Subject: Frames for fan filter units in solid ceilings

Hello,

We fit out cleanrooms of ISO class 5 to 8. Many have a solid board ceiling without a grid, and we need a ceiling mounting frame that holds one 2 x 3 ft fan filter unit in it. We expect to use about 400 frames a year.

The units measure 905 x 600 mm, weigh 20 to 35 kg and are made for the imperial grid bay of 914.4 x 609.6 mm. They go in from above on our own foam strip, 3 to 6 mm thick. For a filter change we want to lift the unit out without undoing anything on the frame. Wherever the unit sits in its bay, at least 8 mm of its rim must be supported. The seat must be flat within 2 mm and sag no more than 1 mm under the heaviest unit. Four times that unit's weight must leave no permanent set.

Our cut-out is 924 x 620 mm, in board 12.7 or 15.9 mm thick with framing behind it. The load must go onto the top face of the board, with at least 25 mm of bearing on every side. The frame may cover a rectangle that reaches 45 mm past the cut-out on every side; other services start there. On the room side, please stay within 30 mm of the ceiling face. One person places the frame from above, so keep it under 4 kg.

Each unit delivers about 800 cubic metres an hour, and the mean speed through the frame should stay below 0.5 m/s. The room can stand 50 Pa above the plenum. The unit must stay seated, and no unfiltered air may pass through the frame itself.

The room side is wiped with 70% isopropanol. Nothing may flake, shed or trap dirt.

Regards

The designer's answer:

**1. What the frame has to do**

The frame is a static seat between two fixed rectangles: the 905 x 600 mm unit inside and the 924 x 620 mm cut-out outside. Three cases size it:

- Rated load: 35 kg, taken as 350 N.
- Proof load: four times that, 1,400 N. A warped unit may bear on two opposite sides only. Per mm of rail, the short sides are the worse pair, with 1,400 / 2 / 600 = 1.17 N per mm.
- Uplift: 50 Pa on 0.905 x 0.600 m is 27 N. The lightest unit weighs about 196 N, so gravity keeps it seated and no latch is needed. That also makes a filter change a plain lift.

I allow 3 mm of error in length and width after joining, and 3 mm between the diagonals.

**2. A Z section carries the unit below the ceiling's top face**

The load enters inside the cut-out and must leave on top of the board. A Z does this with one strip of sheet: a ledge inward under the unit, a wall up through the cut-out, and a flange outward over the board.

Two angles joined back to back would give the same shape. They would add a seam along the whole pocket, 2 x (914.4 + 609.6) = 3,048 mm, to be made tight and cleaned. The Z needs seams only at the corners.

An aluminium extrusion with corner keys could also have this section, but each keyed corner leaves a joint line for air and dirt. I choose welded sheet.

**3. The pocket and the ledge**

The pocket is the imperial bay, 914.4 x 609.6 mm between the walls. A centred unit has 4.7 mm of play at each end and 4.8 mm at each side. With the pocket 3 mm narrow and 2.7 mm lost to skew over the unit's length, 9.6 - 3.0 - 2.7 = 3.9 mm of total play remains, so the unit still drops in.

The ledge must support a unit pushed fully to one side of a pocket that came out 3 mm large. That needs 8 + 9.6 + 3 = 20.6 mm. I make it 22.2 mm (7/8 in).

A wider ledge would close the air path. This one leaves 870 x 565 mm, or 0.492 square metres. The speed is 800 / 3,600 / 0.492 = 0.45 m/s. A 40 mm ledge would exceed 0.5 m/s.

**4. The flange and the depth**

The flange reaches 41.1 mm beyond the wall. If the frame is 3 mm small and pushed across the cut-out, the far side still overlaps the board by 41.1 - (620 - 609.6) = 30.7 mm. A 3 mm chamfer on the board's top edge, which the bend calls for (see section 10), leaves 27.7 mm of bearing. A 38.1 mm flange would keep only 24.7 mm. With the wall against the cut-out edge, the flange reaches 41.1 mm past that edge and stays clear of the services.

The frame is 38.1 mm deep. Under the thinner board it projects 36.6 - 12.7 = 23.9 mm into the room. The wall is also the web that keeps each rail straight. Taken alone, its second moment is 1.5 x 38.1³ / 12 = 6,900 mm⁴; a 20 mm wall would have 1,000.

**5. Sheet: 1.5 mm stainless steel 304**

Stainless steel 304 withstands the isopropanol wipe without paint or plating that could flake. I buy it with a No. 4 grain running along each rail, so only the corner seams need dressing.

At 1.5 mm the frame weighs 148.1 mm² x 3.10 m x 7.9 g/cm³ = 3.6 kg. In 2 mm sheet it would weigh about 4.8 kg, over the limit. In 1.2 mm the ledge and flange would keep only half their bending stiffness.

At proof load on the short sides, the bending stress in the wall is 1.17 x 23.0 / (1.5² / 6) = about 72 MPa, against a yield of 205 MPa. The offset between ledge and flange also rolls each rail inward. The welded corners resist that, so the middle of a long rail moves most. The proof load on the long sides is therefore the worse case for roll, and its stress has yet to be worked out.

**6. Bends that clear both neighbours**

The bends lie along the rolling direction, where I want at least 1.5 sheet thicknesses inside: 2.25 mm. I use 2.4 mm for both, so one punch does them.

The radius cannot grow much. Under the flange, the bend faces the edge of the cut-out, which is 3.3 mm from the wall at the ends. At the top of the pocket, the outside of the bend has a 3.9 mm radius and leads the unit in.

**7. Corners: mitre, tab and weld**

Lapped corner plates would make a step under the foam and a crevice that holds dirt and acid. I mitre the rails at 45 degrees through the pocket's corners and weld each seam across the flange, down the wall and across the ledge.

Plain mitres can slide along each other in the fixture. Each end of a long rail's wall therefore has a tab 10 mm high and one sheet thickness long. It sits in a 10.25 mm notch in the short rail's wall, at half height. The 0.125 mm of play above and below sets the rails' relative height, which keeps the seat level across the corner. The tab then melts into the seam.

Laser cuts are square to the sheet, so after bending the mitres shut on the pocket side and leave a small V behind each bend. The weld fills it.

The flange's corners are rounded to a 10 mm radius, half of it on each rail. A pointed corner could cut the person who places the frame.

**8. Making the parts**

There are 800 long and 800 short rails a year, too few to repay a stamping die or forming rolls.

- **Rail blanks:** laser-cut from film-covered sheet and deburred flat. The mitres, tabs, notches and rounded flange corners are cut in the flat, all in one thickness. The same laser etches "905 x 600 mm units only" on the top of each long rail's flange.
- **Forming:** two opposite 90 degree bends on a press brake with a 12 mm die. Both rails share the section and the set-up. Straight long edges suit the back gauge. The ledge is longer than half the die opening except in the last few millimetres of its mitres.
- **Corners:** TIG welded right through with argon backing, then dressed flush. Across the flange and the ledge, the seams lie on flat faces that a disc can reach.
- **Finish:** the whole frame is passivated after welding. Fully fused seams leave no lap to trap the acid.

Nothing is bought in except sheet and filler. Foam and ceiling sealant are applied on site.

**9. Assembly**

1. Peel the film from the rail ends and degrease them.
2. Clamp one long rail flange down in a flat squaring fixture. On its narrow ledge it would tip.
3. Bring in both short rails, notch over tab.
4. Close the rectangle with the second long rail.
5. Tack, compare the diagonals, then weld opposite corners in turn.
6. Let the frame cool in the clamps, then measure it and dress the seams.
7. Peel the remaining film, passivate, inspect for pinholes and try a gauge in the pocket.

On site, the frame goes into the cut-out with sealant, followed by the foam and the unit.

**10. Check against the brief**

| Target | Verdict |
| --- | --- |
| 905 x 600 mm unit, lifts out freely | Met: 3.9 mm total play at worst |
| 8 mm of rim supported | Met: 22.2 - 12.6 = 9.6 mm at worst |
| Seat flat within 2 mm | To be tested after welding |
| Sag of 1 mm at most | To be tested; estimate 0.15 to 0.34 mm |
| No set at four times the weight | Not shown yet: about 72 MPa before roll, whose stress must be added before the load test |
| 25 mm of bearing | Not met on a square board edge when the frame sits off centre; 27.7 mm at worst once the edge is chamfered (see below) |
| Within 45 mm of the cut-out edge | Met: 41.1 mm at most |
| Within 30 mm of the ceiling face | Met: 23.9 mm |
| Under 4 kg | Met: 3.6 kg |
| Below 0.5 m/s | Met: 0.45 m/s |
| Unit stays seated at 50 Pa | Met: 27 N against 196 N |
| No air through the frame | To be tested by pinhole inspection and a leak scan |
| Nothing flakes, sheds or traps dirt | To be tested: bare 304 has no coating to flake, but the dressed seams must pass inspection, and the gap between wall and board must be filled with sealant flush with the ceiling |

Weak spots, and what each one calls for:

- **Flange corners:** they are thin. Before the ceiling backs them, I estimate that a corner takes only about 55 N safely. The frame should travel in a crate and be carried by its walls.
- **Cut-out:** the bend under the flange clears its edge by only 0.9 mm at the ends. Pushed further off centre than that, the frame rides up on the bend, and no installer can be relied on to centre it so closely. A frame 3 mm too long touches there even when centred, but then lifts by less than 0.1 mm, which the sealant takes up. The board's top edge must be chamfered by 3 mm, to clear the 2.4 mm bend wherever the frame sits. The bearing is then 27.7 mm at worst.
- **Metric units:** a unit 575 mm wide could shift 34.6 mm, more than the ledge's width, and fall through. It must not be fitted, and the top of both long rails' flanges says so, where whoever lowers the unit sees it. A mark catches nothing, so the risk remains if it is ignored; bars across the opening would catch the unit, but would hide strips of the filter from the leak scan. This stays open: the buyer must be asked before release whether metric units can reach these sites. If they can, the frame needs bars or another catch.

**11. A chamfer to settle before the first fitting**

The model that follows has a flange wide enough for the chamfer. The buyer's cut-out is still taken to have a square edge, on which the 25 mm of bearing is missed when the frame sits off centre. The chamfer is site work, to be settled with the buyer before the first frame is fitted: who cuts it, and how the fresh edge is kept from shedding.

design.py (build123d, millimetres) builds the pieces and their assembly, and ends with product, the parts list, where each made piece names the folder of its shop programs. Its other words: bodies: what moves as one, the first standing still; joins: how the copies of a body hold; order: each copy with the way it comes from, and how far; stands: false if it is held, hung or bolted down; mounted: what a wall, door or bench holds; carries: the load of its use; yearly: how many are made in a year; spec: the ratings, loads, sizes and flows of such a product.

FILE: design.py
"""Ceiling mounting frame for a 2 x 3 ft fan filter unit (FFU): four Z rails, welded at the mitres."""
from build123d import *


INCH = 25.4
POCKET_LENGTH = 36 * INCH  # imperial 2 x 3 ft ceiling grid module
POCKET_WIDTH = 24 * INCH
DEPTH = 1.5 * INCH
FLANGE = 41.1  # outward from the wall; lies on the ceiling, with 3 mm to spare for a chamfer on the board's edge
CORNER_RADIUS = 10  # of the flange, so that no point can cut the installer
LEDGE = 7 / 8 * INCH  # inward from the wall; seat of the FFU's gasket
SHEET = 1.5  # 16 gauge, bought with a No. 4 grain that runs along each rail
BEND_RADIUS = 2.4  # inside; over 1.5 x the sheet, as the bends lie along the grain
MITRE = 45
TAB = 10  # pilots one wall on the next and melts into the corner seam
TAB_PLAY = 0.25
MATERIAL = "stainless steel 304"
FFU_LENGTH, FFU_WIDTH = 905, 600  # imperial 2 x 3 ft unit
FFU_NEWTONS = 350  # weight of a 35 kg unit

MID_SHEET = SHEET / 2
OUTER_RADIUS = BEND_RADIUS + SHEET
RIM = SHEET + FLANGE  # from the pocket to the flange's edge
NOTCH = TAB + TAB_PLAY
# Lower and upper edges of the tabs on a wall's end: the long rail's one lies between the short rail's two
LONG_TABS = [((DEPTH - TAB) / 2, (DEPTH + TAB) / 2)]
SHORT_TABS = [(OUTER_RADIUS, (DEPTH - NOTCH) / 2), ((DEPTH + NOTCH) / 2, DEPTH - OUTER_RADIUS)]


def make_rail(span, tabs):
    """A rail along x for a pocket side of this length; y runs outward from the pocket."""
    with BuildPart() as mitred:
        # Z section: ledge, wall and flange
        with BuildSketch(Plane.YZ):
            with BuildLine():
                FilletPolyline((-LEDGE, MID_SHEET), (MID_SHEET, MID_SHEET),
                               (MID_SHEET, DEPTH - MID_SHEET), (RIM, DEPTH - MID_SHEET),
                               radius=BEND_RADIUS + MID_SHEET)
            trace(line_width=SHEET)
        extrude(amount=span / 2 + RIM, both=True)

        # Mitres through the pocket's corners
        for side in (1, -1):
            corner = Pos(X=side * span / 2) * Rot(Z=side * MITRE)
            split(bisect_by=Plane(corner * Plane.ZX.location), keep=Keep.TOP)

    # Ends square to the sheet: each seam is shut on the pocket side;
    # the weld that fills the V behind each bend is left undrawn
    lengthwise = mitred.faces().filter_by_position(Axis.X, -SHEET, SHEET)
    skins = lengthwise.sort_by(Axis.Y)[1:-1]
    pocket_side = skins.filter_by(lambda face: face.normal_at().Z > face.normal_at().Y)
    with BuildPart() as rail:
        thicken(pocket_side, amount=-SHEET)

        # Tabs lap the end of the next wall, flush with its outside
        with BuildSketch(Plane.XZ):
            for low, high in tabs:
                with Locations((0, (low + high) / 2)):
                    Rectangle(span + 2 * SHEET, high - low)
        extrude(amount=-SHEET)

        # Half of each rounded flange corner; the next rail has the other half
        with BuildSketch(Plane.XY):
            RectangleRounded(span + 2 * RIM, 2 * RIM, CORNER_RADIUS)
        extrude(amount=DEPTH, mode=Mode.INTERSECT)
    return rail.part


def make_long_rail():
    return make_rail(POCKET_LENGTH, LONG_TABS)


def make_short_rail():
    return make_rail(POCKET_WIDTH, SHORT_TABS)


if __name__ == "__main__":
    long_rail, short_rail = make_long_rail(), make_short_rail()
    assembly = Compound(children=[
        Location((0, POCKET_WIDTH / 2, 0)) * long_rail,  # Long rail-1
        Location((0, -POCKET_WIDTH / 2, 0), (0, 0, 180)) * long_rail,  # Long rail-2
        Location((-POCKET_LENGTH / 2, 0, 0), (0, 0, 90)) * short_rail,  # Short rail-1
        Location((POCKET_LENGTH / 2, 0, 0), (0, 0, -90)) * short_rail,  # Short rail-2
    ])

LONG_RAILS = ["Long rail-1", "Long rail-2"]
SHORT_RAILS = ["Short rail-1", "Short rail-2"]
RAILS = LONG_RAILS + SHORT_RAILS
FFU_SEAT = f"ceiling grid {POCKET_LENGTH:g} x {POCKET_WIDTH:g} (2 x 3 ft), for an FFU of {FFU_LENGTH} x {FFU_WIDTH}"

product = {
    "name": "FFU ceiling mounting frame, 2 x 3 ft",
    "yearly": 400,
    # Etched on top of each long rail's flange, too shallow to draw: "905 x 600 mm units only"
    "pieces": {
        "Long rail": {"folder": "long_rail", "material": MATERIAL, "finish": "brushed stainless steel"},
        "Short rail": {"folder": "short_rail", "material": MATERIAL, "finish": "brushed stainless steel"},
    },
    "bodies": {"frame": RAILS},
    # Continuous TIG seams across the flange, down the wall and across the ledge, dressed flush and blended into the grain
    "joins": [[long, short, "weld"] for long in LONG_RAILS for short in SHORT_RAILS],
    # The rails are clamped flange down in a flat squaring fixture, tabs in their notches, until the seams are cold
    "order": [
        {"put": ["Long rail-1"]},
        {"put": ["Short rail-1"], "from": [-1, 0, 0], "travel": 2 * RIM},
        {"put": ["Short rail-2"], "from": [1, 0, 0], "travel": 2 * RIM},
        {"put": ["Long rail-2"], "from": [0, -1, 0], "travel": 2 * RIM},
    ],
    # Nothing fastens the rails: their flanges only rest on the ceiling, sealed on site
    "stands": False,
    "mounted": RAILS,
    # The FFU stands on the ledge alone, on a foam gasket of its own
    "carries": [{"on": RAILS, "newtons": FFU_NEWTONS}],
    "spec": {
        "size": [POCKET_LENGTH + 2 * RIM, POCKET_WIDTH + 2 * RIM, DEPTH],
        "grams": 3600,
        "range_c": [15, 30],
        "mates": [
            # Pocket and ledge of all four rails: one imperial 2 x 3 ft bay, for no metric unit
            ["Long rail-1", FFU_SEAT, [0, 0, SHEET], [0, 0, 1]],
            # Underside of the flange and outside of the wall of all four rails
            ["Long rail-1", "ceiling cut-out 924 x 620", [0, 0, DEPTH - SHEET], [0, 0, -1]],
        ],
    },
}
